**Background**

A regional plant protection service lends sprayers to fruit growers from several depots and buys them by tender. Its growers now walk or drive inside the spray mist. They need a radio-controlled tracked sprayer that drives between the rows and carries the spray into the trees on a stream of air, with the operator standing clear. About 300 machines a year are wanted.

**Goals**

- Carry 180 kg of spray liquid.
- Deliver at least 12 L/min at 35 bar with both sides spraying; adjust the pressure from 15 to 35 bar; spray to either side alone when needed.
- Wet trees 4 m tall that stand 3.5 m to each side.
- Travel at 80 m/min on level ground, climb 15 degrees with a full tank, and steer on 20 degrees for short spells.
- Work a four-hour shift away from mains power; refilling is allowed.
- Leave no more than 2 litres in the tank after draining on level ground.

**Constraints**

- At most 1,500 mm long, 1,100 mm wide and 1,150 mm high, to pass under branches and fit a small trailer.
- At most 400 kg with an empty tank.
- Mean ground pressure with a full tank below 30 kPa; at least 100 mm of clearance between the tracks.
- Electrical units protected to IP44. The machine meets mud, rain, spray chemicals and hosing down.
- A stop button on the machine halts travel, spraying and air. Loss of radio does the same within one second. The machine holds itself on a slope when power fails.
- Rotating parts are guarded against touch.
- Depots repair the machines with hand tools. Bearings, seals, belts, if any, and tracks must be catalogue sizes.

---

**What the slope and the trees demand**

I estimate 300 kg empty, so 480 kg full. The sprocket's pitch radius is 95.5 mm, and I assume 10% rolling resistance.

- 15 degree climb, each side: 480 × 9.81 × (sin 15° + 0.1 cos 15°) / 2 × 0.0955 = 80 N m.
- Steering on 20 degrees: 98 N m to climb, plus 65 N m to scrub the tracks round (friction 0.7, 0.7 m contact, 0.8 m gauge), makes about 162 N m.
- Speed: ten teeth at 60 mm pitch give 0.6 m a turn, so 80 m/min needs 133 rpm.

Spraying needs about 1.9 kW for the fan and 1.7 kW for the pump at 40 bar.

**Where the power comes from, and where the tank goes**

| Choice | Taken | Alternative | Why it loses |
|---|---|---|---|
| Spray power | 6.3 kW diesel | Lead batteries | 3.8 kW for 4 h is 15 kWh, or 63 batteries of 0.24 kWh and 6 kg: 380 kg of the 400 allowed |
| Track power | Two electric gearmotors, battery and engine generator | Hydrostatic drive from the engine | Climbing at 80 m/min takes 2.2 kW at the tracks, 3.2 at 70% efficiency; with 3.8 for spraying that is 7.0 kW, so it would have to climb more slowly |
| Fan drive | Belt, 3,050 rpm | Fan on the crankshaft, 3,600 rpm | Fan power rises by (3,600/3,050)³ to 3.1 kW; with pump and generator that is 6.6 kW before belt losses |
| Tank place | In front of the engine | Above it | The engine's top is at 952 mm; a 482 mm tank on it passes 1,150 |

The diesel carries fan 1.9, pump 1.7, belts 0.2 and generator 1.8: 5.6 kW. Climbing draws about 2.9 kW from the 48 V side against the generator's 1.5. Half of the 0.96 kWh pack covers that gap for some 20 minutes; ten nozzles at 1.5 L/min empty the tank in 12.

The fan sits at the rear, the engine amidships to the right, the pump to the left. The tank's centre lies 60 mm behind the front rollers' axis, so on level ground its weight stays over the tracks. Tipping on 20 degrees, full and empty, is still to be worked out.

**Tracks and their drives**

Two 150 mm tracks bear over about 700 mm: 4,709 N / 0.21 m² = 22 kPa. The 620 mm hull leaves 15 mm to each track.

Each 1.5 kW motor gives 4.2 N m. Through 25:1 at 92% that is 97 N m, taken as 95 continuous, and 180 N m at peak current. The peak pulls 180 / 0.0955 = 1.9 kN on the track. With the sprocket 60.5 mm outside the outer bearing and 50 mm between bearings, the outer 6205 sees 1.9 × 110.5 / 50 = 4.2 kN before track tension, against a static rating near 7.8 kN. The 25 mm shaft bends at 1,885 × 60.5 / 1,534 = 74 MPa and twists at 180,000 / 3,068 = 59 MPa, together about 126; the key seat beside the bearing comes near 130. Normalised C45 yields at 305, but track tension and the key seat's notch in rotating bending are left out; shaft and bearing must be worked out with them. A 4 mm doubler backs the 3 mm hull wall there. Spring brakes close when power fails.

Rollers and idlers turn on 6204 bearings behind shaft seals. The idler slides 55 mm between threaded rods to tension the track. There is no suspension.

**Air and liquid**

| Shaft | Needs | Has |
|---|---|---|
| Crankshaft | 14.9 N m | 16.7 N m |
| Fan | 5.9 N m at 3,050 rpm | Keyed shaft in two 25 mm flange units |
| Pump | 10.6 N m at 1,525 rpm | Pulley of 236 mm pitch diameter |

Nine blades, 499 mm across, run in a 507 mm shroud: 4 mm at the tips. Air enters at the rear and leaves through a 93 mm gap between two plates, where eleven vanes direct it past the nozzles. The bare gap would admit a hand to the fan and its shaft, so eight wire rings stand round the fan's mouth, with gaps of 8 mm at most. They lie inside the nozzles, where they don't catch the spray.

The pump delivers 20 × 1,525 / 1,550 = 19.7 L/min. The nozzles take 15; the surplus returns and stirs the tank. Two solenoid valves switch the sides. A third tank socket drains ahead of the hull.

**Keeping engine shake out of the sheet metal**

The engine is bolted rigidly, because its belts need fixed centres. Three tubes under its base lie on both hull walls and are bolted to tapped ledges there, so less of the shake reaches the thin flanges; a long run must show whether they crack. Slots let engine and pump slide to tension the belts.

**Pieces at 300 machines a year**

| Pieces | Material | Process and what it asks |
|---|---|---|
| Hull, deck, engine base, beams, fan casing, belt hoods | S235, 1.5 to 6 mm | Laser and bending; inside radius equals thickness; cut edges dressed by hand, or the powder would be thin there; welded and powder-coated |
| Cross members, bearers, switch posts | S235 box tube | Sawn square; vents where both ends are closed |
| Guard rail | S235 tube, 25 × 2 | Two like halves, bent to one radius |
| Outlet grille | S235, 3 mm square wire and 4 mm rod | Rings spot-welded to twelve rods; welded to the back plate before coating |
| Rollers, idlers, axle housings | Ductile iron | Cast round a core; both bearing seats in one through bore |
| Axles, shafts, sprocket hubs, seal sleeves | C45 | Turned; seats in one set-up |
| Sprockets | C45, 20 mm | Laser; bolt holes drilled |
| Pulleys, fan hub, spacers | S235 | Turned; keyways broached |
| Blades | PA6-GF30 | Injection moulded; 2,700 a year from one cavity |
| Tank | HDPE | Rotation-moulded; generous radii, even wall |

Engine, pump, gearmotors, nozzles, valves, tracks, belts, bearings and electrics are bought, except the control board.

**Leads and hoses**

Leads from the hull pass the engine base through one grommet that grips each separately. The hull holds no hose joint: both feed hoses run through it in one length. Batteries, fuses and control box are reached through a gasketed hatch, to which the batteries slide forward. The suction hose crosses the hatch and must come off before a battery is lifted out. The motor drivers lie under the tank, and the deck must come off to reach them. The stop button breaks the supply of the contactor, spray valves and engine stop solenoid together. The solenoid needs current for the engine to run, so a broken lead also stops it.

**Building and servicing it**

1. Weld and coat the hull with its beams.
2. Hang the wheels, fit the drives, lever on the tracks.
3. Fit batteries and controls while the hull is open.
4. Bolt on the engine base, then engine, valves and pump.
5. Add fan casing, impeller, belts, hoods and nozzles.
6. Close with deck and guard, then lower in the tank.

The tank lifts out once its two hose tails are unscrewed. Four bolts free a sprocket when the track is off. One hood covers the pump's pulley; the fan belt and the engine end of the pump belt would stay open beside it, so a second covers them. Three bolts free the second hood, which comes off first. Engine nuts undo from above.

**Check against the brief**

- Payload 180 kg: met; about 185 litres to the brim.
- Pressure: met by the regulator's rating, 10 to 40 bar.
- Flow: the pump gives 19.7 L/min; the nozzles pass about 14 at 35 bar if their 1.5 L/min holds at 40; to be tested.
- Either side alone: two valves provided; to be tested.
- Spray reach: to be tested.
- Speed 80 m/min: met, 81.6 at the motors' rated 3,400 rpm.
- 15 degree climb: met for short spells, 80 of 180 N m, or 87 if the empty machine weighs 345 kg. Against 95 continuous that is close; motor heat in the closed hull must be tested.
- Steering on 20 degrees: not shown; 162 of 180 N m, or 177 at 345 kg, rests on assumed friction. Scrub must be measured, or motors and drivers with a higher peak chosen.
- Four-hour shift: to be tested for fuel and battery charge.
- Residue: estimated at 1.4 litres; to be tested.
- Size: met, about 1,363 × 960 × 1,002 mm of 1,500 × 1,100 × 1,150, the width taken over the tension lugs.
- Mass: 300 kg estimated; to be weighed. It may come nearer 345, still under 400, but steering on 20 degrees would then take about 177 N m, almost all of the peak.
- Ground pressure: met, 22 kPa of 30, or 25 at 345 kg.
- Clearance: met, 100 mm asked, about 107 at the tension lugs beside the tracks and 132 under the cross members.
- IP44: to be tested. Control box, switch box and spray valves are rated IP65; gearmotors, drivers, contactor and the other electrical units must be ordered to IP44, and the hull's seals hose-tested.
- Stop button and hold on a slope: provided; to be tested. On 20 degrees each brake must hold 3.4 N m at the motor with a full tank, if the empty machine weighs 345 kg; the order names no torque yet.
- Radio loss: to be tested against the one second. Engine and fan coast; if their run-down, still to be worked out, is longer, the fan needs a clutch and a brake, as its belt ties it to the engine's flywheel.
- Guarding: **missed** at two shafts and at the tracks. The grilles at the fan's inlet and outlet have gaps of 8 mm at most, and two hoods cover the belts and their pulleys. But each hood drops over a shaft by a slot, 50 mm wide at the crankshaft and 84 at the pump, and a finger that reaches in between hood and engine, or hood and pump, can touch the pulley. Before release, a shutter must close each slot and still follow the shaft when engine or pump slides to tension its belt. The tracks run open with their sprockets and idlers, as on most tracked machines, so that mud falls out; a hand can be drawn in there, and people must keep clear while the machine drives. This stays open: sprockets and idlers need covers, or the buyer must be asked about open tracks; no answer is in. The outlet grille's wire covers 24 of the gap's 93 mm and costs some air, so fan power and spray reach must be tested with it on.
- Catalogue wear parts: met for bearings 6204, 6205 and UCF205, seals 28 × 47 × 7 and 40 × 52 × 7, belts BX27 and BX49; a maker's 150 × 60 × 37 track must be matched to the sprocket.
- Repair with hand tools: to be tried; bearings and seals are pressed in, and need a drift or puller.

Other weak spots: the fan has no clutch, so it blows whenever the engine runs. The engine has only 0.7 kW in hand. The model still lacks the two shutters and any track covers.

design.py (build123d, millimetres) builds the pieces and their assembly, and ends with product, the parts list, where each made piece names the folder of its shop programs. Its other words: bodies: what moves as one, the first standing still; joins: how the copies of a body hold; joints: a tree, each at 0 in the pose drawn; stops: copies that meet at the end of a range; couples: gears, screws, belts and cables; rolls: how it runs on the floor; cables: drawn only; order: each copy with the way it comes from, and how far; show: about six seconds of the product at work; along: threaded on before the wire is fixed; carries: the load of its use; yearly: how many are made in a year; spec: the ratings, loads, sizes and flows of such a product; drives: what moves each axis; tools: tool points with their payload. Part 1 of 5:

FILE: design.py
"""Radio-controlled tracked orchard sprayer: a diesel belts a fan and a plunger pump, two gearmotors drive the tracks.
The tank end is the front (+x); -y is the machine's right side. Pieces of the frame have the machine's datum as their origin."""
import functools
import math

from build123d import *


RIGHT, LEFT = SIDES = (-1, 1)
FORE, AFT, ACROSS, NEAR, UP, DOWN = (1, 0, 0), (-1, 0, 0), (0, 1, 0), (0, -1, 0), (0, 0, 1), (0, 0, -1)
CUT = Mode.SUBTRACT
FOOT = (Align.CENTER, Align.CENTER, Align.MIN)

# Standard parts
CLEAR = {4: 4.5, 5: 5.5, 6: 6.6, 8: 9, 10: 11, 20: 21}  # clearance holes
HEXAGON = {5: (8, 3.5, 4.7, 6.2), 6: (10, 4, 5.2, 7), 8: (13, 5.3, 6.8, 9.2), 10: (16, 6.4, 8.4, 11.4), 20: (30, 12.5, 18, 24)}  # flats, head, nut, lock nut
CLINCH_HOLE = 8.7  # self-clinching nut M6
LOCK_WASHER = {8: (8.1, 14.8, 2), 10: (10.2, 18.1, 2.2), 11: (11.4, 19.7, 2.8)}  # DIN 127 and 7/16 inch, pressed flat: bore, outside, thickness
SLIP, SEAT_K5, SEAT_N7 = 0.02, 0.01, 0.02  # a shaft under what slides on it; a shaft over, and a bore under, the bearing ring that turns with it
G14, G12, G34 = (13.157, 1.337), (20.955, 1.814), (26.441, 1.814)  # ISO 228 pipe threads: diameter, pitch
UNION, UNION_FLATS, UNION_STUB, UNION_L = (14, 1.5), 17, 12, 18  # a spray hose's swivel nut: thread, flats, its nipple's length, and from the port to the tail's root
GROMMET_HOLE, GROMMET_BORE = 25, 15  # with the grommet out, a swivel nut passes the hole
LOOM_HOLE = 40
KEY_8, KEY_6, KEY_INCH = (8, 7, 4, 3.3), (6, 6, 3.5, 2.8), (6.35, 6.35, 3.6, 2.9)  # DIN 6885 and 1/4 inch: width, height, depth in shaft, in hub

# Hull
SKIN, THIN, SHEET, PLATE, STRAP = 1.5, 2, 3, 4, 6  # sheet thicknesses; each is bent to an inside radius of its thickness
HULL_REAR, HULL_FRONT = -392, 568
HULL_HALF, FLANGE_HALF = 310, 390
HULL_BOTTOM, HULL_TOP = 172, 405
FLOOR = HULL_BOTTOM + SHEET
DECK = HULL_TOP + SHEET
FLANGE_BOLT_Y = 370
CROSS_X, CROSS_W, CROSS_H, CROSS_VENT = (70, 330), 60, 40, 6
BASE_FRONT, BASE_TOP, BASE_HALF = -54, 444, 348
BASE_BOLT_X = (-365, -111)
LOOM_AT = (-101, 40)  # all leads pass the engine base here, over a bare part of the shelf
LOOM = {"generator": (8, 0, 11), "starter": (-3, 10, 8), "earth": (-3, -10, 8), "engine": (-3, 0, 4), "valves": (-12, 5, 4), "stop": (-12, -4, 4),
        "supply": (6, 11, 4), "key plus": (13, 8, 3), "key minus": (6, -11, 3), "aerial": (13, -8, 3)}  # each lead's hole in the grommet: x, y, diameter
DRAIN_D, DRAIN_X = 12, (-370, 530)
BEARER, BEARER_WALL = 25, 2  # square tubes under the deck
DECK_BEARERS_X, DECK_BEARER_L = (245, 475), 596
BASE_BEARER, BASE_BEARER_L = (20, BASE_TOP - PLATE - HULL_TOP), 680  # a tube each side of each engine foot lies on both hull walls
BASE_BEARERS_X = (-212, -138, BASE_FRONT - BASE_BEARER[0] / 2)  # the front one shuts the base
LEDGE_W, LEDGE_T, LEDGE_END = 24, 8, 14  # the tubes are bolted to a ledge inside each wall, so the engine doesn't shake the hull's flanges
LEDGE_Y = HULL_HALF - SHEET - LEDGE_W / 2
DOUBLER_X, DOUBLER_FACE = 400, HULL_HALF - SHEET - PLATE  # a plate inside each wall takes the sprocket's overhang
DECK_HATCH, BELLY_HATCH = (-15, 114, -150, 285), (390, 490, -65, 65)  # over batteries, fuses and control box; under the brakes' release levers
HATCH_LAP, HATCH_R, HATCH_GASKET, HATCH_GAP = 20, 10, 3, 2  # the deck cover's foam, free and squeezed
PAD_W, PAD_FREE, PAD_GAP = 20, 10, 7  # foam strip, squeezed by 30%
DECK_REAR, DECK_LIP = BASE_FRONT + PAD_GAP, 18  # the deck's rear edge turns up, and presses a foam strip on the engine base

# Running gear
GAUGE = 800
TRACK_Y = GAUGE / 2
TRACK_W, TRACK_LINKS, TRACK_PITCH = 150, 37, 60
LUG_H, CARCASS, CORD = 14, 16, 10  # tread lugs, belt, and its cords under the inner face
HORN_H, HORN_IN, HORN_OUT = 31, 14, 30
TRACK_INSIDE = LUG_H + CARCASS
ROLLER_D, ROLLER_RIM, ROLLER_X, ROLLER_PITCH = 130, 14, -58, 257
ROLLER_Z = TRACK_INSIDE + ROLLER_D / 2
ROLLERS_X = [ROLLER_X + k * ROLLER_PITCH for k in range(3)]
IDLER_D, IDLER_RIM, IDLER_WEB, IDLER_X = 200, 22, 10, -242
IDLER_Z = TRACK_INSIDE + IDLER_D / 2
WHEEL_HUB_D, WHEEL_HALF = 64, 47
WHEEL_BEARING, WHEEL_BEARING_Z = (20, 47, 14), 22  # 6204: bore, outside, width; its inner face from the middle
WHEEL_CLIP = (49.5, 1.75, 1.85)  # DIN 472: groove diameter, ring, groove width
SEAL_W, SLEEVE_D, SPACER_D = 7, 28, 28
SLEEVE_FLANGE = (38, 5)  # it bridges the tension slot: 300 mm2 bear the 30 kN of an axle nut at 120 N m
SPACER_COLLAR = (44.5, 8)  # it keeps the spacer within reach of the axle's chamfer
WHEEL_PLAY = 0.2  # each side, to slip a wheel into the coated beam; the nuts draw the cheeks in
AXLE_D, AXLE_L, AXLE_THREAD = 20, 146, 24
BEAM_REAR, BEAM_NOSE, BEAM_CHIN = -292, 514, 476
BEAM_TOP, BEAM_BOTTOM, BEAM_HALF = 175, 66, 54
BEAM_GAP, IDLER_GAP_END, SPROCKET_GAP_END = 66, -88, 395  # openings in the top for the wheels and the horns
SLACK, TAKE_UP = 50, 5  # the idler's travel forward, and back against a new track; rod and slot have 20 more for a stretched one
BRIDGE_X, BRIDGE_LAP = (-85, 390), 16
LUG_X, LUG_T, LUG_OUT, LUG_Z = -155, 6, 26, (81, 144)
ROD_D, ROD_L, AXLE_WASHER = 10, 110, 3
ROD_OFF = AXLE_WASHER + HEXAGON[AXLE_D][2] / 2  # from the cheek
EYE_D, EYE_L = HEXAGON[AXLE_D][0], HEXAGON[AXLE_D][2]  # the inner rod ends in a plain eye, so that a nut behind it can clamp the axle
IDLER_AXLE_L = AXLE_L + EYE_L

# Track drive. Distances across are from the machine's middle
SPROCKET_X, SPROCKET_Z, SPROCKET_T, SPROCKET_TEETH = 485, 256, 20, 10
SPROCKET_ROOT = round(SPROCKET_TEETH * TRACK_PITCH / (2 * math.pi), 1) - CORD
SPROCKET_TIP, TOOTH_R, SPROCKET_PCD = 106, 9, 80
WINDOW_R, WINDOW_W, WINDOW_ARC = 59, 21, 24
SPROCKET_IN, SPROCKET_OUT = TRACK_Y - SPROCKET_T / 2, TRACK_Y + SPROCKET_T / 2
HUB_START, HUB_BOSS_D, HUB_FLANGE_D, HUB_FLANGE_T, HUB_PILOT_D, HUB_PILOT = 350, 40, 104, 14, 36, 4
HOUSING_ENDS, HOUSING_D, HOUSING_FLANGE_D, HOUSING_FLANGE_T, HOUSING_PCD = (276, 360), 70, 136, 10, 110
DRIVE_BEARING, DRIVE_BEARINGS_AT = (25, 52, 15), (282, 332)  # 6205
DRIVE_CLIP = (55, 2, 2.15)
SHAFT_D, SHAFT_COLLAR_D, SHAFT_ENDS = 25, 31, (224, 392)
DRIVE_KEY_L, DRIVE_KEYS_AT = 32, (246, 371)
END_WASHER_T, HUB_WASHER, FAN_WASHER = 6, (35, 11.5), (30, 8.6)  # thick washers on the ends of the shafts: outside, hole
REDUCER_START, REDUCER_D, REDUCER_OUTPUT, REDUCER_RATIO = 186, 120, (214, 272), 25
MOTOR_START, MOTOR_SIZE, MOTOR_SOCKET, BRAKE_START = 62, 130, 22, 16
# 1.5 kW at 3400 rpm, through 25:1 at 92%, on 36 A and on 70 A. Full, 480 kg, a side takes 80 N m up 15 degrees, 91 to turn on the spot, and 162 to steer on 20 degrees
DRIVE_RATED, DRIVE_PEAK = 95, 180

# Fan unit
FAN_Z = 547
BACK_X, OUTLET_GAP = HULL_REAR - THIN, 93  # the back plate's rear face
RING_X = BACK_X - OUTLET_GAP - THIN  # the outlet ring's rear face
OVAL_HALF, OVAL_WAIST, OVAL_SIDE_R, OVAL_TOP_R, OVAL_BOTTOM = 368, 512, 600, 300, 246
VANE_L, VANE_LIP, VANE_BOLT = 100, 26, 15
VANES = [(158, 872, 45), (262, 752, 38), (308, 623, 30), (314, 456, 16), (277, 294, 10)]  # y, z, rise; each side
TOP_VANE_Z = 947
OUTLET_FLOOR_HALF, OUTLET_LIP_HALF, OUTLET_BOLT_Y = 295, 220, 150
SOCKET_WAY = 18  # holes in the outlet ring for a socket, in line with the bolts that go into the hull
FEED_Y, FEED_Z = 278, 270
SHROUD_D, SHROUD_T, SHROUD_L, SHROUD_FLANGE_D, SHROUD_PCD = 510, 1.5, 189, 566, 542
SHROUD_BORE = SHROUD_D - 2 * SHROUD_T
INTAKE_X = RING_X - 2 * SHEET - SHROUD_L
PEDESTAL_HALF, PEDESTAL_TOP, PEDESTAL_DEEP = 160, 716, 28
PEDESTAL_BOLTS = [(y, z) for y in (-120, 120) for z in (485, 675)]
UNIT_BOLTS, UNIT_HOLE = 70, 42  # for UCF205: its bolts, and the shaft's way through the wall
SPIDER_T, SPIDER_ARM, SPIDER_HUB_D = 6, 30, 130
FAN_SHAFT_ENDS, FAN_NOSE_D, FAN_NOSE_L, FAN_KEY_L = (-612, -303.5), 20, 38, 28
FAN_BOSS_D, FAN_BOSS_L, FAN_HUB_D, FAN_HUB_PCD, DISC_D = 40, 40, 88, 64, 200
BLADES, FAN_D, TAB_T, TAB_W, TAB_ENDS, BLADE_BOLTS = 9, 499, 5, 34, (56, 104), (68, 88)
BLADE_STATIONS = [(135, 58, 28, 3), (190, 68, 18, 3.5), (255, 72, 12, 3.5)]  # radius, width, pitch angle, camber
BLADE_MIDDLE, BLADE_EDGE = 4.5, 2.4
DISC_X = FAN_SHAFT_ENDS[0] + FAN_NOSE_L - FAN_BOSS_L / 2  # the impeller's middle
GRILLE_WIRE, GRILLE_PITCH = 3, 11  # 8 mm gaps keep a finger from the blades
OUTLET_GRILLE_R, OUTLET_GRILLE_RINGS, OUTLET_GRILLE_RODS = 257, range(7, 85, GRILLE_PITCH), (12, 4)  # the rings' heights over the back plate; the last one clears the spider

# Nozzles
NOZZLES = [(98, 932, 65), (235, 828, 48), (308, 692, 40), (318, 535, 34), (312, 374, 24)]  # y, z, aim above level; each side
NOZZLE_SWING = 30
FORK_Z, FORK_ANGLE, FORK_LEG, BARB_L = -22, 36, 18, 24
SWIVEL_Z, SWIVEL_L, SWIVEL_D = 42, 28, 24
HOSE_BORE, HOSE_D, FERRULE_D, CRIMP = 8, 13, 15, 0.4  # ferrules and clips bite this deep into the hose
FEED_LEAD = 35  # the feed hoses' bend over the valves
LOOP_X, LOOP_HALF = (-614, -624, -612), 29  # how far the three lower loops stand back, and half their height there
TOP_LOOPS = {RIGHT: [(92, 120, 974), (107, 148, 934), (96, 182, 884)], LEFT: [(80, 128, 978), (84, 178, 958), (80, 205, 895)]}  # back from the ring, y, z; the left one lies flatter

# Engine, pump and belts. The fan takes 1.9 kW (3050 rpm, 10,200 m3/h), the pump 1.7 (1525 rpm, 40 bar), the belts 0.2 and the generator 1.8 at most: 5.6 of the engine's 6.3
ENGINE_Y, CRANK_H = -160, 161
CRANK_Z = BASE_TOP + CRANK_H
ENGINE_FEET_X, ENGINE_FOOT_Y, ENGINE_FOOT_H = (-184, -92), 118, 22
ENGINE_FEET = [(x, side * ENGINE_FOOT_Y) for x in ENGINE_FEET_X for side in SIDES]
ENGINE_SLIDE, STUD_BAR_W = (-12, 25), 30  # outward it tightens the fan belt, inward it frees both belts
CASE_REAR, CASE_FRONT, COWL_REAR, COWL_FRONT, RECOIL_FRONT = -235, -63, -47, 33, 90
CRANK_D, CRANK_SHOULDER, CRANK_END, CRANK_THREAD = 25.4, -262, -322, (11.11, 1.27)  # 1 inch shaft, 7/16-20 UNF
CRANK_KEY_L, CRANK_KEY_X = 40, -294
FUEL_TANK = (-254, 14, -215, -102, 279, 467)
CLEANER_AT, CLEANER_D, INTAKE_AT = (87, -90), 100, (-72, 395)
BELT_DATUM, BELT_H, BELT_PITCH, GROOVE_DEEP = 14, 11, 4.2, 15  # ISO 4183 section B: width on the pitch line, the belt's height, and the rim above that line
GROOVE_ANGLES, GROOVE_LIMIT = (34, 38), 190  # up to that pitch diameter, and over it
FAN_BELT_X, PUMP_BELT_X, PULLEY_W = -313, -281, 23  # the pump's belt passes 12 from the fan pulley
ENGINE_PULLEY, PUMP_DRIVER, FAN_PULLEY, PUMP_PULLEY = 112, 100, 132, 236  # pitch diameters
PULLEY_REAR = FAN_BELT_X - PULLEY_W / 2
PUMP_Y, PUMP_H, PUMP_LEG, PUMP_SLIDE = 213, 95, 41, 14  # its legs lift the pulley clear of the base, and it slides, like the engine
PUMP_DATUM = BASE_TOP + PUMP_LEG
PUMP_Z = PUMP_DATUM + PUMP_H
PUMP_FEET, PUMP_FOOT_T = [(x, y) for x in (-250, -100) for y in (-45, 75)], 5
SUCTION_PORT, DELIVERY_PORT, BYPASS_PORT = (-22, 132, 48), (-100, 158, 142), (-96, 158, 180)  # on the pump; the first faces inward, the others forward
GUARD_X, GUARD_Y, GUARD_TOP, GUARD_CORNER = (-301, -263), (80, 358), 714, 75  # a hood over the pump's pulley
GUARD_FOOT, GUARD_NOTCH, GUARD_HEM = 30, 84, 8
GUARD_BOLTS = [(GUARD_X[0] - GUARD_FOOT + 12, y) for y in (120, 310)]
DRIVE_GUARD_X, DRIVE_GUARD_Y, DRIVE_GUARD_JOINT = (-362, -257), (-242, 160), (-303, 77)  # a second hood, over the fan belt and the engine's pulley; it ends at the pedestal and, from the joint's x and y on, at the first hood
DRIVE_GUARD_SLOT = 50  # for the crankshaft, which moves outward as the belts are tightened
DRIVE_GUARD_BOLTS = [(-335, -260), (-285, -260), (-347, 178)]
VALVE_AT, VALVE_BLOCK, VALVE_OUTLET_X, VALVE_COIL_X = (-175, 96), (130, 44, 40), 54, 20  # on the engine base, so that the hull holds no hose joint
FEED_HOLES = {RIGHT: (-175, 25), LEFT: (-245, 25)}  # where the feed hoses go down through the base

# Switch box: stop button, key and aerial stand on two posts at the left side, beside the pump's regulator
MAST_X, MASTS_Y, MAST_PLATE = -70, (322, 250), (40, 192)  # the pair is short and stiff, so that it doesn't ring with the engine
SWITCH_AT, SWITCH_BOX, SWITCH_SCREWS = (-60, 265, 715), (80, 150, 50), (62, 132)
MAST_L = SWITCH_AT[2] - PLATE - BASE_TOP
STOP_Y, KEY_Y, AERIAL_Y = 42, -5, -45  # on its lid
SWITCH_GLAND_X, SWITCH_GLANDS_Y = 27, (45, 15, -15, -45)  # in its floor

# Tank and guard
TANK_L, TANK_W, TANK_H, TANK_CORNER, TANK_EDGE, TANK_WALL = 484, 860, 482, 75, 45, 4.5
TANK_X, TANK_Z = 396, DECK + TANK_H / 2
RIB_END, RIB_W, RIB_DEEP, DENT_BROW, DENT_FOOT = (108, 126), 30, 8, 18, 7
DISH_Z, DISH_D, DISH_DEEP = 10, 96, 22
NECK_D, NECK_H, MOUTH_D, MOUTH_H = 250, 18, 180, 10
OUTLET_Y, RETURN_Y, PORT_Z = 120, 310, DECK + 34  # two sockets are welded low into the rear face, well inside the guard
PORT_D, PORT_L, PORT_PROUD = 34, 42, 2  # they pass the rail when the tank is lifted out
PORT_X = TANK_X - TANK_L / 2 - PORT_PROUD
TANK_DRAIN_LEAN, TANK_DRAIN_PROUD = 25, 35  # a third socket drains it: under the overhang, ahead of the hull, and flush inside
GASKET_FREE, GASKET_T = 2.5, 2  # as bought and as squeezed
STRAINER_L, TAIL_HEX, PIPE_TAIL = 64, 8, 12  # a hose tail's hexagon; the length of a G3/4 male end
RAIL_D, RAIL_WALL, RAIL_R, RAIL_Z, RAIL_GAP = 25, 2, 50, 686, 4
RAIL_VENT, RAIL_VENT_D = 60, 4
RAIL_HALF_L, RAIL_HALF_W = (TANK_L + RAIL_D) / 2 + RAIL_GAP, (TANK_W + RAIL_D) / 2 + RAIL_GAP
REAR_POST_Y, FRONT_POST_Y, POST_W, POST_FOOT = 362, 235, 50, 42
POST_BOLT_X = TANK_X - RAIL_HALF_L - 24
TAB_BOLTS_Z, TAB_BOTTOM = (380, 360), 348

# Inside the hull
BATTERY, BATTERY_Y, TRAY_LIP = (181, 77, 167), 190, 30  # they stand across, opposite the engine, and slide forward to the hatch
BATTERIES_X = [42 - k * BATTERY[1] for k in range(4, -1, -1)]  # four for the drive, then the starter's
BATTERY_TOP = FLOOR + SHEET + BATTERY[2]
POLE_X, POLE_Y, POLE_H, POLE_TAP, FUSE_L, FUSE_STRAP = 72, 20, 6, 9, 52, 3
LONG_PAD, SHORT_PAD = 355, 160  # foam above, beside and before them takes up their tolerance
TRAY_ENDS, TRAY_SIDES = (BATTERIES_X[0] - BATTERY[1] / 2, BATTERIES_X[-1] + BATTERY[1] / 2 + PAD_GAP), (-BATTERY[0] / 2, BATTERY[0] / 2 + PAD_GAP)  # inside
BAR_Z = BATTERY_TOP + PAD_GAP
BAR_W, BAR_H, TONGUE_W, TONGUE_L, BAR_BOLT_X, BAR_FRONT = 46, 20, 30, 18, 106, 118
SHELF, SHELF_TOP = (-125, 395, -290, 92), FLOOR + 24
BOX_AT, BOX, BOX_LID, BOX_WALL, BOX_SCREWS = (30, -35), (120, 200, 56), 18, 3, (102, 182)
BOARD, BOARD_Y, BOARD_Z = (84, 140, 1.6), -14, BOX_WALL + 7
BOARD_HOLES = [(side * 37, y) for side in SIDES for y in (-65, 0, 65)]
GLAND_Z = 38
GLANDS = {"right driver": (1, -70), "contactor": (1, -42), "stop": (1, -14), "supply": (1, 14), "left driver": (1, 42), "aerial": (1, 70), "engine": (-1, -42), "valves": (-1, 14)}  # wall, y
PLUGS = {"right driver": (32, -48), "contactor": (32, -30), "stop": (32, -14), "supply": (32, 16), "left driver": (32, 46), "receiver": (0, 62), "engine": (-32, -24), "valves": (-32, 24)}  # on the board
RECEIVER_Y = 76
DRIVER, REGULATOR, CONTACTOR, CONVERTER = (130, 90, 44), (80, 80, 36), (40, 50, 58), (60, 70, 32)
DRIVERS_AT, REGULATOR_AT, CONTACTOR_AT, CONVERTER_AT = [(300, -205), (300, 0)], (40, -223), (160, -225), (-90, -228)
EAR, EAR_T = 9, 3  # each of these units has two screw ears, along y
SHELF_UNITS = [(BOX_AT, BOX), *((p, DRIVER) for p in DRIVERS_AT), (REGULATOR_AT, REGULATOR), (CONTACTOR_AT, CONTACTOR), (CONVERTER_AT, CONVERTER)]
PANEL_Z, SOCKET_Y = 352, 160  # the charging socket in the front wall
STOP_HOLE, KEY_HOLE, SOCKET_HOLE, AERIAL_HOLE = 22.3, 19.3, 20.3, 12.3


# ---------------------------------------------------------------- tools of the drawing

def at(x, y, z, way=UP, turn=0):
    """A place whose z points along way, turned about it. Unturned, its x lies along the machine, or across if z does."""
    return Location(Plane((x, y, z), (0, 1, 0) if abs(way[0]) == 1 else FORE, way)) * Rot(0, 0, turn)


def outward(side, x, reach, z, way=1, turn=0):
    """A place so far out on that side, whose z points outward (way 1) or inward (-1)."""
    return at(x, side * reach, z, (0, side * way, 0), turn)


def polar(radius, degrees):
    return radius * math.cos(math.radians(degrees)), radius * math.sin(math.radians(degrees))


def circle_of(diameter, count, start=0):
    return [polar(diameter / 2, start + k * 360 / count) for k in range(count)]


def square_of(length, width=None):
    return [(a * length / 2, b * (width or length) / 2) for a in SIDES for b in SIDES]


def ear_holes(centre, size):
    return [(centre[0], centre[1] + side * (size[1] / 2 + EAR)) for side in SIDES]


def outline(points, plane=Plane.XY, radii=0):
    """A polygon's face on that plane, with one radius for all corners or one for each."""
    radii = radii if isinstance(radii, list) else [radii] * len(points)
    face = Face(Wire.make_polygon([Vector(*p) for p in points]))
    for point, radius in zip(points, radii):
        if radius:
            face = face.fillet_2d(radius, [face.vertices().sort_by_distance(Vector(*point))[0]])
    return plane * face


def folded(points, t, plane):
    """The section of a sheet whose middle runs through the points, bent to an inside radius of t."""
    points = [Vector(*p) for p in points]
    ways = [(b - a).normalized() for a, b in zip(points, points[1:])]
    left, right = [], []
    for point, before, after in zip(points, [ways[0], *ways], [*ways, ways[-1]]):
        mitre = Vector(-(before + after).Y, (before + after).X) * (t / 2 / (1 + before.dot(after)))
        turn = round(before.cross(after).Z)
        left.append((tuple(point + mitre), {0: 0, 1: t, -1: 2 * t}[turn]))
        right.append((tuple(point - mitre), {0: 0, 1: 2 * t, -1: t}[turn]))
    corners, radii = zip(*left, *right[::-1])
    return outline(corners, plane, list(radii))


def mirrored(half):
    """Points from the left edge to the middle, completed to the right edge."""
    return [*half, *((-a, b) for a, b in half[::-1])]


def block(x0, x1, y0, y1, z0, z1, mode=Mode.ADD):
    with Locations(((x0 + x1) / 2, (y0 + y1) / 2, (z0 + z1) / 2)):
        Box(abs(x1 - x0), abs(y1 - y0), abs(z1 - z0), mode=mode)


def rounded(x0, x1, y0, y1, z0, z1, radius, mode=Mode.ADD):
    extrude(outline([(x0, y0), (x1, y0), (x1, y1), (x0, y1)], Plane.XY.offset(z0), radius), z1 - z0, dir=UP, mode=mode)


def rod(start, way, d, length, mode=Mode.ADD):
    with Locations(Plane(start, z_dir=way)):
        Cylinder(d / 2, length, align=FOOT, mode=mode)


def drill(places, d, depth=40):
    """Holes along each place's z, so deep to both sides of it."""
    with Locations(*places):
        Cylinder(d / 2, 2 * depth, mode=CUT)


def hexagon(start, way, flats, height):
    extrude(outline(circle_of(flats / math.cos(math.pi / 6), 6), Plane(start, z_dir=way)), height, dir=way)


def lathe(profile, mode=Mode.ADD, place=Location()):
    """Revolves (radius, z) points about z."""
    add(place * Solid.revolve(outline(profile, Plane.XZ), 360, Axis.Z), mode=mode)


def keyway(shaft_d, key, z0, z1):
    """A hub's keyway, toward +x."""
    block(0, shaft_d / 2 + key[3], -key[0] / 2, key[0] / 2, z0, z1, CUT)


def key_seat(place, key, length):
    """A round-ended seat in a shaft; the place lies on its floor."""
    with BuildSketch(place) as seat:
        SlotOverall(length, key[0])
    extrude(seat.sketch, key[1], mode=CUT)


def seat_on(shaft_d, key, z):
    """The floor of a key seat on the +x side of a shaft along z."""
    return Location(Plane((shaft_d / 2 - key[2], 0, z), UP, FORE))


def wrap(wheels, grow=0):
    """The closed line of a belt round wheels (x, y, radius), which are listed anticlockwise."""
    wheels = [(Vector(x, y), r + grow) for x, y, r in wheels]
    leave = [math.degrees(math.atan2((b - a).Y, (b - a).X) - math.acos((ra - rb) / (b - a).length)) for (a, ra), (b, rb) in zip(wheels, wheels[1:] + wheels[:1])]
    edges = []
    for k, (centre, r) in enumerate(wheels):
        (ahead, r_ahead), arc = wheels[(k + 1) % len(wheels)], (leave[k] - leave[k - 1]) % 360
        edges.append(Edge.make_line(centre + Vector(*polar(r, leave[k])), ahead + Vector(*polar(r_ahead, leave[k]))))
        edges.append(Edge.make_three_point_arc(*(centre + Vector(*polar(r, leave[k] - arc * f)) for f in (1, 0.5, 0))))
    return Wire(edges)


def pipe(path, d, bore=0):
    with BuildSketch(Plane(path @ 0, z_dir=path % 0)) as section:
        Circle(d / 2)
        if bore:
            Circle(bore / 2, mode=CUT)
    sweep(section.sketch, path)


# ---------------------------------------------------------------- patterns

BASE_BOLTS = [(x, side * FLANGE_BOLT_Y) for side in SIDES for x in BASE_BOLT_X]
DECK_BOLTS = [(POST_BOLT_X, side * REAR_POST_Y) for side in SIDES]
TAB_BOLTS = [(side * FRONT_POST_Y, z) for side in SIDES for z in TAB_BOLTS_Z]
VANE_PLACES = [(0, TOP_VANE_Z, 90), *((side * y, z, side * rise) for y, z, rise in VANES for side in SIDES)]
LIP_BOLTS = [(y + polar(VANE_BOLT, turn + 90)[0], z + polar(VANE_BOLT, turn + 90)[1]) for y, z, turn in VANE_PLACES]
OUTLET_FLOOR_Z = OVAL_BOTTOM + 2 * THIN
VANE_BOLTS = LIP_BOLTS[:-2]  # those of the lowest vanes and of the outlet's floor go into the hull
WALL_BOLTS = [*LIP_BOLTS[-2:], *((side * OUTLET_BOLT_Y, OUTLET_FLOOR_Z + VANE_BOLT) for side in SIDES)]
HATCH_BOLT = HATCH_LAP / 2  # from the opening's edge
COVER_REAR, COVER_FRONT, COVER_RIGHT, COVER_LEFT = (edge + way * HATCH_BOLT for edge, way in zip(DECK_HATCH, SIDES * 2))
DECK_HATCH_BOLTS = [(COVER_REAR, 10), (COVER_REAR, 150), (30, COVER_LEFT), (COVER_FRONT, COVER_LEFT), (COVER_FRONT, 70), (COVER_FRONT, COVER_RIGHT)]  # none lies under the engine
LEDGE_BOLTS = [(x, side * LEDGE_Y) for side in SIDES for x in BASE_BEARERS_X]
SHELF_SCREWS = [screw for centre, size in SHELF_UNITS for screw in ear_holes(centre, size)]
VALVE_BOLTS, SWITCH_BOLTS = ear_holes(VALVE_AT, VALVE_BLOCK), ear_holes(SWITCH_AT, SWITCH_BOX)
BELLY_BOLTS = [(x + end * HATCH_BOLT, y + side * HATCH_BOLT) for x, end in zip(BELLY_HATCH[:2], SIDES) for y, side in zip(BELLY_HATCH[2:], SIDES)]
HOUSING_BOLTS = circle_of(HOUSING_PCD, 4, 45)
SHROUD_BOLTS = circle_of(SHROUD_PCD, 6, 30)
BLADE_BOLT_PLACES = [p for r in BLADE_BOLTS for p in circle_of(2 * r, BLADES)]


# ---------------------------------------------------------------- hull

def make_hull():
    with BuildPart() as hull:
        half = [(-FLANGE_HALF, HULL_TOP - SHEET / 2), (SHEET / 2 - HULL_HALF, HULL_TOP - SHEET / 2), (SHEET / 2 - HULL_HALF, HULL_BOTTOM + SHEET / 2)]
        extrude(folded(mirrored(half), SHEET, Plane.YZ.offset(HULL_REAR)), HULL_FRONT - HULL_REAR, dir=FORE)
        drill([outward(side, SPROCKET_X, HULL_HALF, SPROCKET_Z) for side in SIDES], HOUSING_D + 0.5)
        drill([outward(side, SPROCKET_X + x, HULL_HALF, SPROCKET_Z + z) for side in SIDES for x, z in HOUSING_BOLTS], CLEAR[10])
        drill([(x, y, HULL_TOP) for x, y in BASE_BOLTS + DECK_BOLTS], CLEAR[8])
        drill([(x, 0, FLOOR) for x in DRAIN_X], DRAIN_D)
        rounded(*BELLY_HATCH, HULL_BOTTOM, FLOOR, HATCH_R, CUT)
        drill([(x, y, FLOOR) for x, y in BELLY_BOLTS], CLINCH_HOLE)
    return hull.part


def make_wall_doubler():
    """About the sprocket's axis; y is up."""
    with BuildPart() as doubler:
        block(DOUBLER_X - SPROCKET_X, HULL_FRONT - SHEET - SPROCKET_X, FLOOR + SHEET - SPROCKET_Z, HULL_TOP - 2 * SHEET - SPROCKET_Z, 0, PLATE)
        drill([(0, 0)], HOUSING_D + 0.5)
        drill(HOUSING_BOLTS, CLEAR[10])
    return doubler.part


def make_belly_cover():
    x0, x1, y0, y1 = BELLY_HATCH
    with BuildPart() as cover:
        rounded(x0 - HATCH_LAP, x1 + HATCH_LAP, y0 - HATCH_LAP, y1 + HATCH_LAP, 0, THIN, HATCH_R)
        drill(BELLY_BOLTS, CLEAR[6] + 1)
    return cover.part


def hatch_lap(thickness):
    x0, x1, y0, y1 = DECK_HATCH
    rounded(x0 - HATCH_LAP, x1 + HATCH_LAP, y0 - HATCH_LAP, y1 + HATCH_LAP, 0, thickness, HATCH_R)
    drill(DECK_HATCH_BOLTS, CLEAR[6] + 1)


def make_deck_cover():
    """It slides out sideways, between the engine and the guard's posts."""
    with BuildPart() as cover:
        hatch_lap(THIN)
    return cover.part


def make_hatch_gasket():
    with BuildPart() as gasket:
        hatch_lap(HATCH_GASKET)
        rounded(*DECK_HATCH, 0, HATCH_GASKET, HATCH_R, CUT)
    return gasket.part


def make_hull_ledge():
    with BuildPart() as ledge:
        block(BASE_BEARERS_X[0] - LEDGE_END, BASE_BEARERS_X[-1] + LEDGE_END, -LEDGE_W / 2, LEDGE_W / 2, 0, LEDGE_T)
        drill([(x, 0) for x in BASE_BEARERS_X], 8)  # tapped M8
    return ledge.part


def end_wall(x, top):
    inner = HULL_HALF - SHEET
    extrude(outline([(-inner, FLOOR), (inner, FLOOR), (inner, top), (-inner, top)], Plane.YZ.offset(x), [SHEET, SHEET, 0, 0]), SHEET, dir=FORE)


def make_rear_wall():
    with BuildPart() as wall:
        end_wall(HULL_REAR, HULL_TOP)
        drill([at(HULL_REAR, y, z, FORE) for y, z in WALL_BOLTS], CLINCH_HOLE)
        drill([at(HULL_REAR, side * FEED_Y, FEED_Z, FORE) for side in SIDES], GROMMET_HOLE)
    return wall.part


def make_front_wall():
    with BuildPart() as wall:
        end_wall(HULL_FRONT - SHEET, HULL_TOP - SHEET)  # the deck's tabs bend over its edge
        drill([at(HULL_FRONT, y, z, FORE) for y, z in TAB_BOLTS], CLINCH_HOLE)
        drill([at(HULL_FRONT, SOCKET_Y, PANEL_Z, FORE)], SOCKET_HOLE)
    return wall.part


def box_tube(width, height, wall, length):
    with BuildSketch(Plane.XZ) as section:
        RectangleRounded(width, height, 2 * wall)
        RectangleRounded(width - 2 * wall, height - 2 * wall, wall, mode=CUT)
    extrude(section.sketch, length / 2, both=True)


def make_cross_member():
    with BuildPart() as member:
        box_tube(CROSS_W, CROSS_H, SHEET, 2 * (TRACK_Y - BEAM_HALF))
        rod((0, 0, 0), DOWN, CROSS_VENT, CROSS_H, CUT)  # vent and drain
    return member.part


def make_deck_bearer():
    with BuildPart() as bearer:
        box_tube(BEARER, BEARER, BEARER_WALL, DECK_BEARER_L)
    return bearer.part


def make_base_bearer():
    with BuildPart() as bearer:
        box_tube(*BASE_BEARER, BEARER_WALL, BASE_BEARER_L)
        drill([(0, side * LEDGE_Y) for side in SIDES], CLEAR[8])
    return bearer.part


def make_switch_post():
    with BuildPart() as post:
        box_tube(BEARER, BEARER, BEARER_WALL, MAST_L)
    return post.part


def make_switch_plate():
    x, (width, length) = MAST_X, MAST_PLATE
    with BuildPart() as plate:
        rounded(x - width / 2 + SHEET, x + width / 2 + SHEET, SWITCH_AT[1] - length / 2, SWITCH_AT[1] + length / 2, 0, PLATE, 6)
        drill(SWITCH_BOLTS, CLINCH_HOLE)
        drill([(x, y) for y in MASTS_Y], CROSS_VENT)
    return plate.part


def make_side_beam():
    shoulder = BEAM_TOP - 2 * PLATE - 2  # the ends stay square through the bends
    with BuildPart() as beam:
        half = [(PLATE / 2 - BEAM_HALF, BEAM_BOTTOM), (PLATE / 2 - BEAM_HALF, BEAM_TOP - PLATE / 2)]
        extrude(folded(mirrored(half), PLATE, Plane.YZ.offset(BEAM_REAR)), BEAM_NOSE - BEAM_REAR, dir=FORE)
        cheek = [(BEAM_REAR, BEAM_BOTTOM), (BEAM_CHIN, BEAM_BOTTOM), (BEAM_NOSE, shoulder), (BEAM_NOSE, BEAM_TOP), (BEAM_REAR, BEAM_TOP)]
        extrude(outline(cheek, Plane.XZ, [28, 24, 0, 0, 0]), BEAM_HALF, both=True, mode=Mode.INTERSECT)
        with BuildSketch(Plane.XZ):
            with Locations((BEAM_REAR, IDLER_Z)):
                SlotCenterPoint((0, 0), (IDLER_X + SLACK - BEAM_REAR, 0), CLEAR[AXLE_D])
            with Locations(*[(x, ROLLER_Z) for x in ROLLERS_X]):
                Circle((AXLE_D + 0.4) / 2)
        extrude(amount=BEAM_HALF, both=True, mode=CUT)
        with BuildSketch(Plane.XY.offset(BEAM_TOP)):
            for end, gap_end in ((BEAM_REAR, IDLER_GAP_END), (BEAM_NOSE, SPROCKET_GAP_END)):
                with Locations((end, 0)):
                    RectangleRounded(2 * abs(gap_end - end), BEAM_GAP, 8)
        extrude(amount=-PLATE, mode=CUT)
    return beam.part


def make_beam_bridge():
    with BuildPart() as bridge:
        block(*BRIDGE_X, HULL_HALF, TRACK_Y - BEAM_HALF + BRIDGE_LAP, BEAM_TOP, BEAM_TOP + PLATE)
    return bridge.part


def make_tension_lug():
    """Its foot stands on the cheek at z = 0."""
    low, high = (z - IDLER_Z for z in LUG_Z)
    with BuildPart() as lug:
        extrude(outline([(low, 0), (high, 0), (high, LUG_OUT), (-high, LUG_OUT), (low, LUG_T)], Plane.YZ.offset(-LUG_T / 2), [0, 0, 5, 10, 0]), LUG_T, dir=FORE)
        drill([at(0, 0, ROD_OFF, FORE)], CLEAR[ROD_D])
    return lug.part


def make_engine_base():
    with BuildPart() as base:
        half = [(-FLANGE_HALF, HULL_TOP + PLATE / 2), (PLATE / 2 - BASE_HALF, HULL_TOP + PLATE / 2), (PLATE / 2 - BASE_HALF, BASE_TOP - PLATE / 2)]
        extrude(folded(mirrored(half), PLATE, Plane.YZ.offset(HULL_REAR)), BASE_FRONT - HULL_REAR, dir=FORE)
        drill([(x, y, HULL_TOP) for x, y in BASE_BOLTS], CLEAR[8])
        drill([(x, PUMP_Y + y, BASE_TOP) for x, y in PUMP_FEET], CLEAR[8])
        drill([(x, y, BASE_TOP) for x, y in LEDGE_BOLTS], CLEAR[8], PLATE)
        drill([(x, y, BASE_TOP) for x, y in VALVE_BOLTS + GUARD_BOLTS + DRIVE_GUARD_BOLTS], CLINCH_HOLE)
        drill([(x, y, BASE_TOP) for x, y in FEED_HOLES.values()], GROMMET_HOLE)
        drill([(*LOOM_AT, BASE_TOP)], LOOM_HOLE)
        with BuildSketch(Plane.XY.offset(BASE_TOP)):
            with Locations(*[(x, ENGINE_Y + y + sum(ENGINE_SLIDE) / 2) for x, y in ENGINE_FEET]):
                SlotCenterToCenter(ENGINE_SLIDE[1] - ENGINE_SLIDE[0], CLEAR[10], rotation=90)
        extrude(amount=-PLATE, mode=CUT)
    return base.part


def make_stud_bar():
    """It carries two of the engine's bolts under the base, so that one spanner frees the engine from above."""
    with BuildPart() as bar:
        with BuildSketch():
            SlotCenterToCenter(2 * ENGINE_FOOT_Y, STUD_BAR_W, rotation=90)
        extrude(amount=PLATE)
        drill([(0, side * ENGINE_FOOT_Y) for side in SIDES], 10.3)
    return bar.part


def make_pedestal():
    """A shallow tray, open forward, that stands on the engine base."""
    web, lip = HULL_REAR + PLATE / 2, HULL_REAR + PEDESTAL_DEEP
    corner = 2 * PLATE + 1
    with BuildPart() as pedestal:
        sides = [(lip, PLATE / 2 - PEDESTAL_HALF), (web, PLATE / 2 - PEDESTAL_HALF), (web, PEDESTAL_HALF - PLATE / 2), (lip, PEDESTAL_HALF - PLATE / 2)]
        extrude(folded(sides, PLATE, Plane.XY.offset(BASE_TOP)), PEDESTAL_TOP - corner - BASE_TOP, dir=UP)
        roof = [(web, BASE_TOP), (web, PEDESTAL_TOP - PLATE / 2), (lip, PEDESTAL_TOP - PLATE / 2)]
        extrude(folded(roof, PLATE, Plane.XZ), PEDESTAL_HALF - corner, both=True)
        drill([at(HULL_REAR, 0, FAN_Z, FORE)], UNIT_HOLE)
        drill([at(HULL_REAR, y, FAN_Z + z, FORE) for y, z in square_of(UNIT_BOLTS)], CLEAR[10])
        drill([at(HULL_REAR, y, z, FORE) for y, z in PEDESTAL_BOLTS], CLEAR[8])
    return pedestal.part


def guard_outline(x, bottom):
    (inner, outer), top = GUARD_Y, GUARD_TOP
    return outline([(inner, bottom), (outer, bottom), (outer, top - GUARD_CORNER), (outer - GUARD_CORNER, top), (inner, top)], Plane.YZ.offset(x), [0, 0, 2 * SKIN, 2 * SKIN, 0])


def make_belt_guard_back():
    """The hood's thick rear cheek carries it, on a foot that is bolted to the engine base."""
    x, z = GUARD_X[0] + SHEET / 2, BASE_TOP + SHEET / 2
    with BuildPart() as back:
        extrude(folded([(GUARD_X[0] - GUARD_FOOT, z), (x, z), (x, GUARD_TOP)], SHEET, Plane.XZ), GUARD_Y[1], dir=ACROSS)
        extrude(guard_outline(GUARD_X[1], BASE_TOP), 100, dir=AFT, mode=Mode.INTERSECT)
        drill([(x, y, BASE_TOP) for x, y in GUARD_BOLTS], CLEAR[6] + 1, SHEET)
    return back.part


def make_belt_guard_front():
    """Its notch drops over the pulley's hub."""
    with BuildPart() as front:
        extrude(guard_outline(GUARD_X[1], BASE_TOP + GUARD_HEM), SKIN, dir=AFT)
        with BuildSketch(Plane.YZ.offset(GUARD_X[1])):
            with Locations((PUMP_Y, BASE_TOP)):
                SlotCenterToCenter(2 * (PUMP_Z - BASE_TOP), GUARD_NOTCH, rotation=90)
        extrude(amount=-SKIN, mode=CUT)
    return front.part


def make_belt_guard_band():
    """It is welded between the two cheeks."""
    outer, top, corner = GUARD_Y[1] - SKIN / 2, GUARD_TOP - SKIN / 2, GUARD_CORNER - SKIN / 2 * (1 - math.tan(math.pi / 8))
    with BuildPart() as band:
        line = [(outer, BASE_TOP + GUARD_HEM), (outer, top - corner), (outer - corner, top), (GUARD_Y[0], top)]
        extrude(folded(line, SKIN, Plane.YZ.offset(GUARD_X[0] + SHEET)), GUARD_X[1] - GUARD_X[0] - SHEET - SKIN, dir=FORE)
    return band.part


def make_drive_guard_band():
    """The second hood's roof, side walls and feet. Its left wall stands over the first hood's foot."""
    (right, left), (joint_x, joint_y), foot, top = DRIVE_GUARD_Y, DRIVE_GUARD_JOINT, BASE_TOP + SKIN / 2, GUARD_TOP - SKIN / 2
    with BuildPart() as band:
        line = [(right - GUARD_FOOT, foot), (right + SKIN / 2, foot), (right + SKIN / 2, top), (left - SKIN / 2, top), (left - SKIN / 2, foot), (left + GUARD_FOOT, foot)]
        extrude(folded(line, SKIN, Plane.YZ.offset(DRIVE_GUARD_X[0] + SKIN)), DRIVE_GUARD_X[1] - DRIVE_GUARD_X[0] - 2 * SKIN, dir=FORE)
        block(joint_x, DRIVE_GUARD_X[1], joint_y, left + GUARD_FOOT, BASE_TOP, GUARD_TOP, CUT)
        block(GUARD_X[0] - GUARD_FOOT - 2, joint_x, joint_y, left + GUARD_FOOT, BASE_TOP, BASE_TOP + GUARD_HEM, CUT)
        drill([(x, y, BASE_TOP) for x, y in DRIVE_GUARD_BOLTS], CLEAR[6] + 1, SHEET)
    return band.part


def drive_guard_cheek(x, edge):
    """From the second hood's right wall to that edge."""
    right, bottom = DRIVE_GUARD_Y[0], BASE_TOP + GUARD_HEM
    return outline([(right, bottom), (edge, bottom), (edge, GUARD_TOP), (right, GUARD_TOP)], Plane.YZ.offset(x), [0, 0, 0, 2 * SKIN])


def make_drive_guard_back():
    """It closes what the pedestal leaves open behind the engine's pulley."""
    with BuildPart() as back:
        extrude(drive_guard_cheek(DRIVE_GUARD_X[0], PLATE - PEDESTAL_HALF), SKIN, dir=FORE)
    return back.part


def make_drive_guard_front():
    """Its slot drops over the crankshaft."""
    with BuildPart() as front:
        extrude(drive_guard_cheek(DRIVE_GUARD_X[1], DRIVE_GUARD_JOINT[1]), SKIN, dir=AFT)
        with BuildSketch(Plane.YZ.offset(DRIVE_GUARD_X[1])):
            with Locations((ENGINE_Y + ENGINE_SLIDE[0] / 2, BASE_TOP)):
                SlotCenterToCenter(2 * CRANK_H, DRIVE_GUARD_SLOT, rotation=90)
        extrude(amount=-SKIN, mode=CUT)
    return front.part


def make_deck():
    edge, tab = HULL_FRONT - 2 * SHEET, POST_W + 10
    with BuildPart() as deck:
        section = [(DECK_REAR + SHEET / 2, HULL_TOP + DECK_LIP), (DECK_REAR + SHEET / 2, DECK - SHEET / 2), (HULL_FRONT, DECK - SHEET / 2)]
        extrude(folded(section, SHEET, Plane.XZ), FLANGE_HALF, both=True)
        for side in SIDES:  # two tabs turn down over the front wall
            block(edge, HULL_FRONT, side * FRONT_POST_Y - tab / 2 - SHEET, side * FRONT_POST_Y + tab / 2 + SHEET, HULL_TOP, DECK, CUT)
            section = [(edge, DECK - SHEET / 2), (HULL_FRONT + SHEET / 2, DECK - SHEET / 2), (HULL_FRONT + SHEET / 2, TAB_BOTTOM)]
            extrude(folded(section, SHEET, Plane.XZ.offset(-side * FRONT_POST_Y)), tab / 2, both=True)
        drill([at(HULL_FRONT, y, z, FORE) for y, z in TAB_BOLTS], CLEAR[6] + 1)
        drill([(x, y, DECK) for x, y in DECK_BOLTS], CLEAR[8])
        rounded(*DECK_HATCH, HULL_TOP, DECK, HATCH_R, CUT)
        drill([(x, y, DECK) for x, y in DECK_HATCH_BOLTS], CLINCH_HOLE)
    return deck.part


def make_battery_tray():
    """Two low lips guide the batteries. The bar hooks into the rear wall and is bolted to the front one's flange."""
    (x0, x1), (y0, y1), z, relief = TRAY_ENDS, TRAY_SIDES, FLOOR + SHEET / 2, SHEET + 1
    rear, front, right, left = x0 - SHEET / 2, x1 + SHEET / 2, y0 - SHEET / 2, y1 + SHEET / 2
    with BuildPart() as tray:
        ends = [(rear, BAR_Z + BAR_H), (rear, z), (front, z), (front, BAR_Z - SHEET / 2), (BAR_FRONT, BAR_Z - SHEET / 2)]
        extrude(folded(ends, SHEET, Plane.XZ.offset(-y0 - relief)), y1 - y0 - 2 * relief, dir=ACROSS)
        lips = [(right, FLOOR + TRAY_LIP), (right, z), (left, z), (left, FLOOR + TRAY_LIP)]
        extrude(folded(lips, SHEET, Plane.YZ.offset(x0 + relief)), x1 - x0 - 2 * relief, dir=FORE)
        block(x0 - SHEET, x0, -TONGUE_W / 2 - 1, TONGUE_W / 2 + 1, BAR_Z - 3, BAR_Z + THIN, CUT)
        drill([(BAR_BOLT_X, 0, BAR_Z)], CLINCH_HOLE, 10)
    return tray.part


BAR_REAR = TRAY_ENDS[0] + 5


def make_battery_bar():
    """A channel that lies on its back along the batteries, with a tongue at its rear end."""
    with BuildPart() as bar:
        half = [((THIN - BAR_W) / 2, BAR_H), ((THIN - BAR_W) / 2, THIN / 2)]
        extrude(folded(mirrored(half), THIN, Plane.YZ.offset(BAR_REAR)), BAR_FRONT - BAR_REAR, dir=FORE)
        rounded(BAR_REAR - TONGUE_L, BAR_REAR, -TONGUE_W / 2, TONGUE_W / 2, 0, THIN, [4, 0, 0, 4])
        drill([(BAR_BOLT_X, 0)], CLEAR[6] + 1)
    return bar.part


def make_equipment_shelf():
    x0, x1, y0, y1 = SHELF
    right, left, top = y0 + THIN / 2, y1 - THIN / 2, SHELF_TOP - THIN / 2
    with BuildPart() as shelf:
        extrude(folded([(right, FLOOR), (right, top), (left, top), (left, FLOOR)], THIN, Plane.YZ.offset(x0)), x1 - x0, dir=FORE)
        drill([(x, y, SHELF_TOP) for x, y in SHELF_SCREWS], CLINCH_HOLE)
    return shelf.part


def make_control_board():
    with BuildPart() as board:
        with BuildSketch():
            Rectangle(*BOARD[:2])
            with Locations(*BOARD_HOLES):
                Circle(1.6, mode=CUT)
        extrude(amount=BOARD[2])
    return board.part


# ---------------------------------------------------------------- running gear

def bearing_bore(d, ends, clip, grooves):
    """A through bore with lead-ins, and circlip grooves that begin at the given heights."""
    r, (z0, z1) = d / 2, ends
    cuts = [p for z in grooves for p in ((r, z), (clip[0] / 2, z), (clip[0] / 2, z + clip[2]), (r, z + clip[2]))]
    lathe([(0, z0), (r + 0.5, z0), (r, z0 + 0.5), *cuts, (r, z1 - 0.5), (r + 0.5, z1), (0, z1)], CUT)


WHEEL_GROOVES = (-WHEEL_BEARING_Z, WHEEL_BEARING_Z - WHEEL_CLIP[2])
HOUSING_GROOVES = (DRIVE_BEARINGS_AT[0] - DRIVE_CLIP[2], DRIVE_BEARINGS_AT[1] + DRIVE_BEARING[2])
ROLLER_DISH, ROLLER_LIP, ROLLER_DRAFT = 3, 6, 6.5
IDLER_RING, CAST_FILLET = 14, 5


def roller_section(stock=0):
    """Half a spool, whose two rims run on the track outside the horns; its waist stays as cast."""
    r, hub, end, inner = ROLLER_D / 2, WHEEL_HUB_D / 2, WHEEL_HALF, WHEEL_HALF - ROLLER_RIM
    turned = [(0, end - ROLLER_DISH), (r - ROLLER_LIP - ROLLER_DISH, end - ROLLER_DISH), (r - ROLLER_LIP, end), (r - 1.5, end), (r, end - 1.5)]
    cast = [(0, end + 2 * stock), (r + stock, end + 2 * stock)]
    half = [*((point, 0) for point in (cast if stock else turned)), ((r + stock, inner), 0), ((hub, inner - ROLLER_DRAFT), CAST_FILLET)]
    points, radii = zip(*half, *(((x, -z), radius) for (x, z), radius in half[::-1]))
    return outline(points, Plane.XZ, list(radii))


def make_roller():
    end = WHEEL_HALF
    with BuildPart() as roller:
        revolve(roller_section(), Axis.Z)
        bearing_bore(WHEEL_BEARING[1] - SEAT_N7, (ROLLER_DISH - end, end - ROLLER_DISH), WHEEL_CLIP, WHEEL_GROOVES)
    return roller.part


def idler_section(stock=0):
    """Half the idler's section; the hub and the inside of the rim stay as cast."""
    r, hub, end, rim, web = IDLER_D / 2, WHEEL_HUB_D / 2, WHEEL_HALF - ROLLER_DISH, IDLER_RIM / 2, IDLER_WEB / 2
    edge = [((r + stock, rim + stock), 0), ((r + stock + 0.5, 0), 0)] if stock else [((r - 1.5, rim), 0), ((r, rim - 1.5), 0)]
    half = [((0, end + stock), 0), ((hub - stock / 20, end + stock), 0), ((hub + (end - web) / 20, web), CAST_FILLET), ((r - IDLER_RING - (rim - web) / 2, web), CAST_FILLET), ((r - IDLER_RING + stock / 2, rim + stock), 0), *edge]
    points, radii = zip(*half, *(((x, -z), radius) for (x, z), radius in half[::-1] if z))
    return outline(points, Plane.XZ, list(radii))


def make_idler():
    with BuildPart() as idler:
        revolve(idler_section(), Axis.Z)
        bearing_bore(WHEEL_BEARING[1] - SEAT_N7, (ROLLER_DISH - WHEEL_HALF, WHEEL_HALF - ROLLER_DISH), WHEEL_CLIP, WHEEL_GROOVES)
    return idler.part


def plain_axle(length):
    r, end = (AXLE_D - SLIP) / 2, length / 2
    with BuildPart() as axle:
        lathe([(0, -end), (r - 1.5, -end), (r, 1.5 - end), (r, end - 1.5), (r - 1.5, end), (0, end)])  # M20 at both ends
    return axle.part


def make_axle():
    return plain_axle(AXLE_L)


def make_idler_axle():
    return plain_axle(IDLER_AXLE_L)

def bush(outside, bore, length):
    with BuildPart() as ring:
        Cylinder(outside / 2, length, align=FOOT)
        chamfer(ring.edges().filter_by(GeomType.CIRCLE), 0.5)
        Cylinder(bore / 2, length, align=FOOT, mode=CUT)
    return ring.part


SLEEVE_Z = WHEEL_BEARING_Z + WHEEL_BEARING[2]
SLEEVE_L, SPACER_L = BEAM_HALF - PLATE - WHEEL_PLAY - SLEEVE_Z, 2 * WHEEL_BEARING_Z
SLEEVE_BORE, SPACER_BORE = AXLE_D + 0.2, AXLE_D + 0.5
BUSHES = {"hub spacer": (SHAFT_COLLAR_D + 1, SHAFT_D + 0.2, HUB_START - HOUSING_GROOVES[1]), "tension eye": (EYE_D, AXLE_D + 0.5, EYE_L)}


def make_seal_sleeve():
    """It bears on the inner ring at z = 0. Its flange bears on the cheek, and has a lead-in for it."""
    bore, r, flange, neck = SLEEVE_BORE / 2, SLEEVE_D / 2, SLEEVE_FLANGE[0] / 2, SLEEVE_L - SLEEVE_FLANGE[1]
    with BuildPart() as sleeve:
        lathe([(bore, 0), (r - 0.5, 0), (r, 0.5), (r, neck), (flange, neck), (flange, SLEEVE_L - 1), (flange - 1, SLEEVE_L), (bore, SLEEVE_L)])
    return sleeve.part


def make_bearing_spacer():
    bore, r, end, collar, half = SPACER_BORE / 2, SPACER_D / 2, SPACER_L / 2, SPACER_COLLAR[0] / 2, SPACER_COLLAR[1] / 2
    side = [(bore, end), (r - 0.5, end), (r, end - 0.5), (r, half), (collar - 0.5, half), (collar, half - 0.5)]
    with BuildPart() as spacer:
        lathe([*side, *((x, -z) for x, z in side[::-1])])
    return spacer.part


def make_hub_spacer():
    return bush(*BUSHES["hub spacer"])


def make_tension_eye():
    return bush(*BUSHES["tension eye"])


def make_sprocket():
    with BuildPart() as sprocket:
        with BuildSketch() as face:
            Circle(SPROCKET_ROOT)
            with PolarLocations(0, SPROCKET_TEETH):
                SlotCenterPoint((SPROCKET_ROOT, 0), (SPROCKET_TIP - TOOTH_R, 0), 2 * TOOTH_R)
            fillet(face.vertices().filter_by(lambda v: abs(math.hypot(v.X, v.Y) - SPROCKET_ROOT) < 0.01 and abs(v.Y) > 1), 8)
            for k in range(5):
                SlotArc(Edge.make_circle(WINDOW_R, start_angle=180 + 72 * k - WINDOW_ARC / 2, end_angle=180 + 72 * k + WINDOW_ARC / 2), WINDOW_W, mode=CUT)
            Circle(HUB_PILOT_D / 2 + 0.2, mode=CUT)
            with Locations(*circle_of(SPROCKET_PCD, 4)):
                Circle(CLEAR[10] / 2, mode=CUT)
        extrude(amount=SPROCKET_T)
    return sprocket.part


def make_sprocket_hub():
    """z is the distance from the machine's middle, as on the shaft and the housing."""
    boss, flange, pilot, bore = HUB_BOSS_D / 2, HUB_FLANGE_D / 2, HUB_PILOT_D / 2, SHAFT_D / 2
    back, end = SPROCKET_IN - HUB_FLANGE_T, SPROCKET_IN + HUB_PILOT
    with BuildPart() as hub:
        lathe([(bore, HUB_START), (boss - 1, HUB_START), (boss, HUB_START + 2), (boss, back), (flange - 0.5, back), (flange, back + 0.5), (flange, SPROCKET_IN - 0.5), (flange - 0.5, SPROCKET_IN),
               (pilot, SPROCKET_IN), (pilot, end - 0.5), (pilot - 0.5, end), (bore, end)])
        keyway(SHAFT_D, KEY_8, HUB_START, end)
        drill([(x, y, SPROCKET_IN) for x, y in circle_of(SPROCKET_PCD, 4)], 10)  # tapped M10
    return hub.part


def end_washer(outside, hole):
    with BuildPart() as washer:
        Cylinder(outside / 2, END_WASHER_T, align=FOOT)
        drill([(0, 0)], hole)
    return washer.part


def make_hub_washer():
    return end_washer(*HUB_WASHER)


def make_fan_washer():
    return end_washer(*FAN_WASHER)


END_TAP = {8: (20, 26), 10: (22, 29)}  # thread and drill depths in a shaft's end


def tapped_end(z, way, d):
    thread, deep = END_TAP[d]
    core = {8: 3.4, 10: 4.25}[d]
    lathe([(0, z), (d / 2, z), (d / 2, z - way * thread), (core, z - way * thread), (core, z - way * deep), (0, z - way * (deep + 0.6 * core))], CUT)


def make_drive_shaft():
    r, seat, collar, (z0, z1) = (SHAFT_D - SLIP) / 2, (SHAFT_D + SEAT_K5) / 2, SHAFT_COLLAR_D / 2, SHAFT_ENDS
    (a, b), width = DRIVE_BEARINGS_AT, DRIVE_BEARING[2]
    with BuildPart() as shaft:
        lathe([(0, z0), (r - 1, z0), (r, z0 + 1), (r, a - 1), (seat, a), (seat, a + width), (collar, a + width), (collar, b), (seat, b), (seat, b + width), (r, b + width + 1), (r, z1 - 1), (r - 1, z1), (0, z1)])
        tapped_end(z1, 1, 10)
        for z in DRIVE_KEYS_AT:
            key_seat(seat_on(SHAFT_D, KEY_8, z), KEY_8, DRIVE_KEY_L)
    return shaft.part


def make_axle_housing():
    r, flange, (z0, z1), face = HOUSING_D / 2, HOUSING_FLANGE_D / 2, HOUSING_ENDS, HULL_HALF + HOUSING_FLANGE_T
    with BuildPart() as housing:
        lathe([(0, z0), (r - 1, z0), (r, z0 + 1), (r, HULL_HALF), (flange - 0.5, HULL_HALF), (flange, HULL_HALF + 0.5), (flange, face - 1), (flange - 1, face), (r, face), (r, z1 - 1), (r - 1, z1), (0, z1)])
        bearing_bore(DRIVE_BEARING[1], HOUSING_ENDS, DRIVE_CLIP, HOUSING_GROOVES)
        drill([(x, y, face) for x, y in HOUSING_BOLTS], CLEAR[10])
    return housing.part
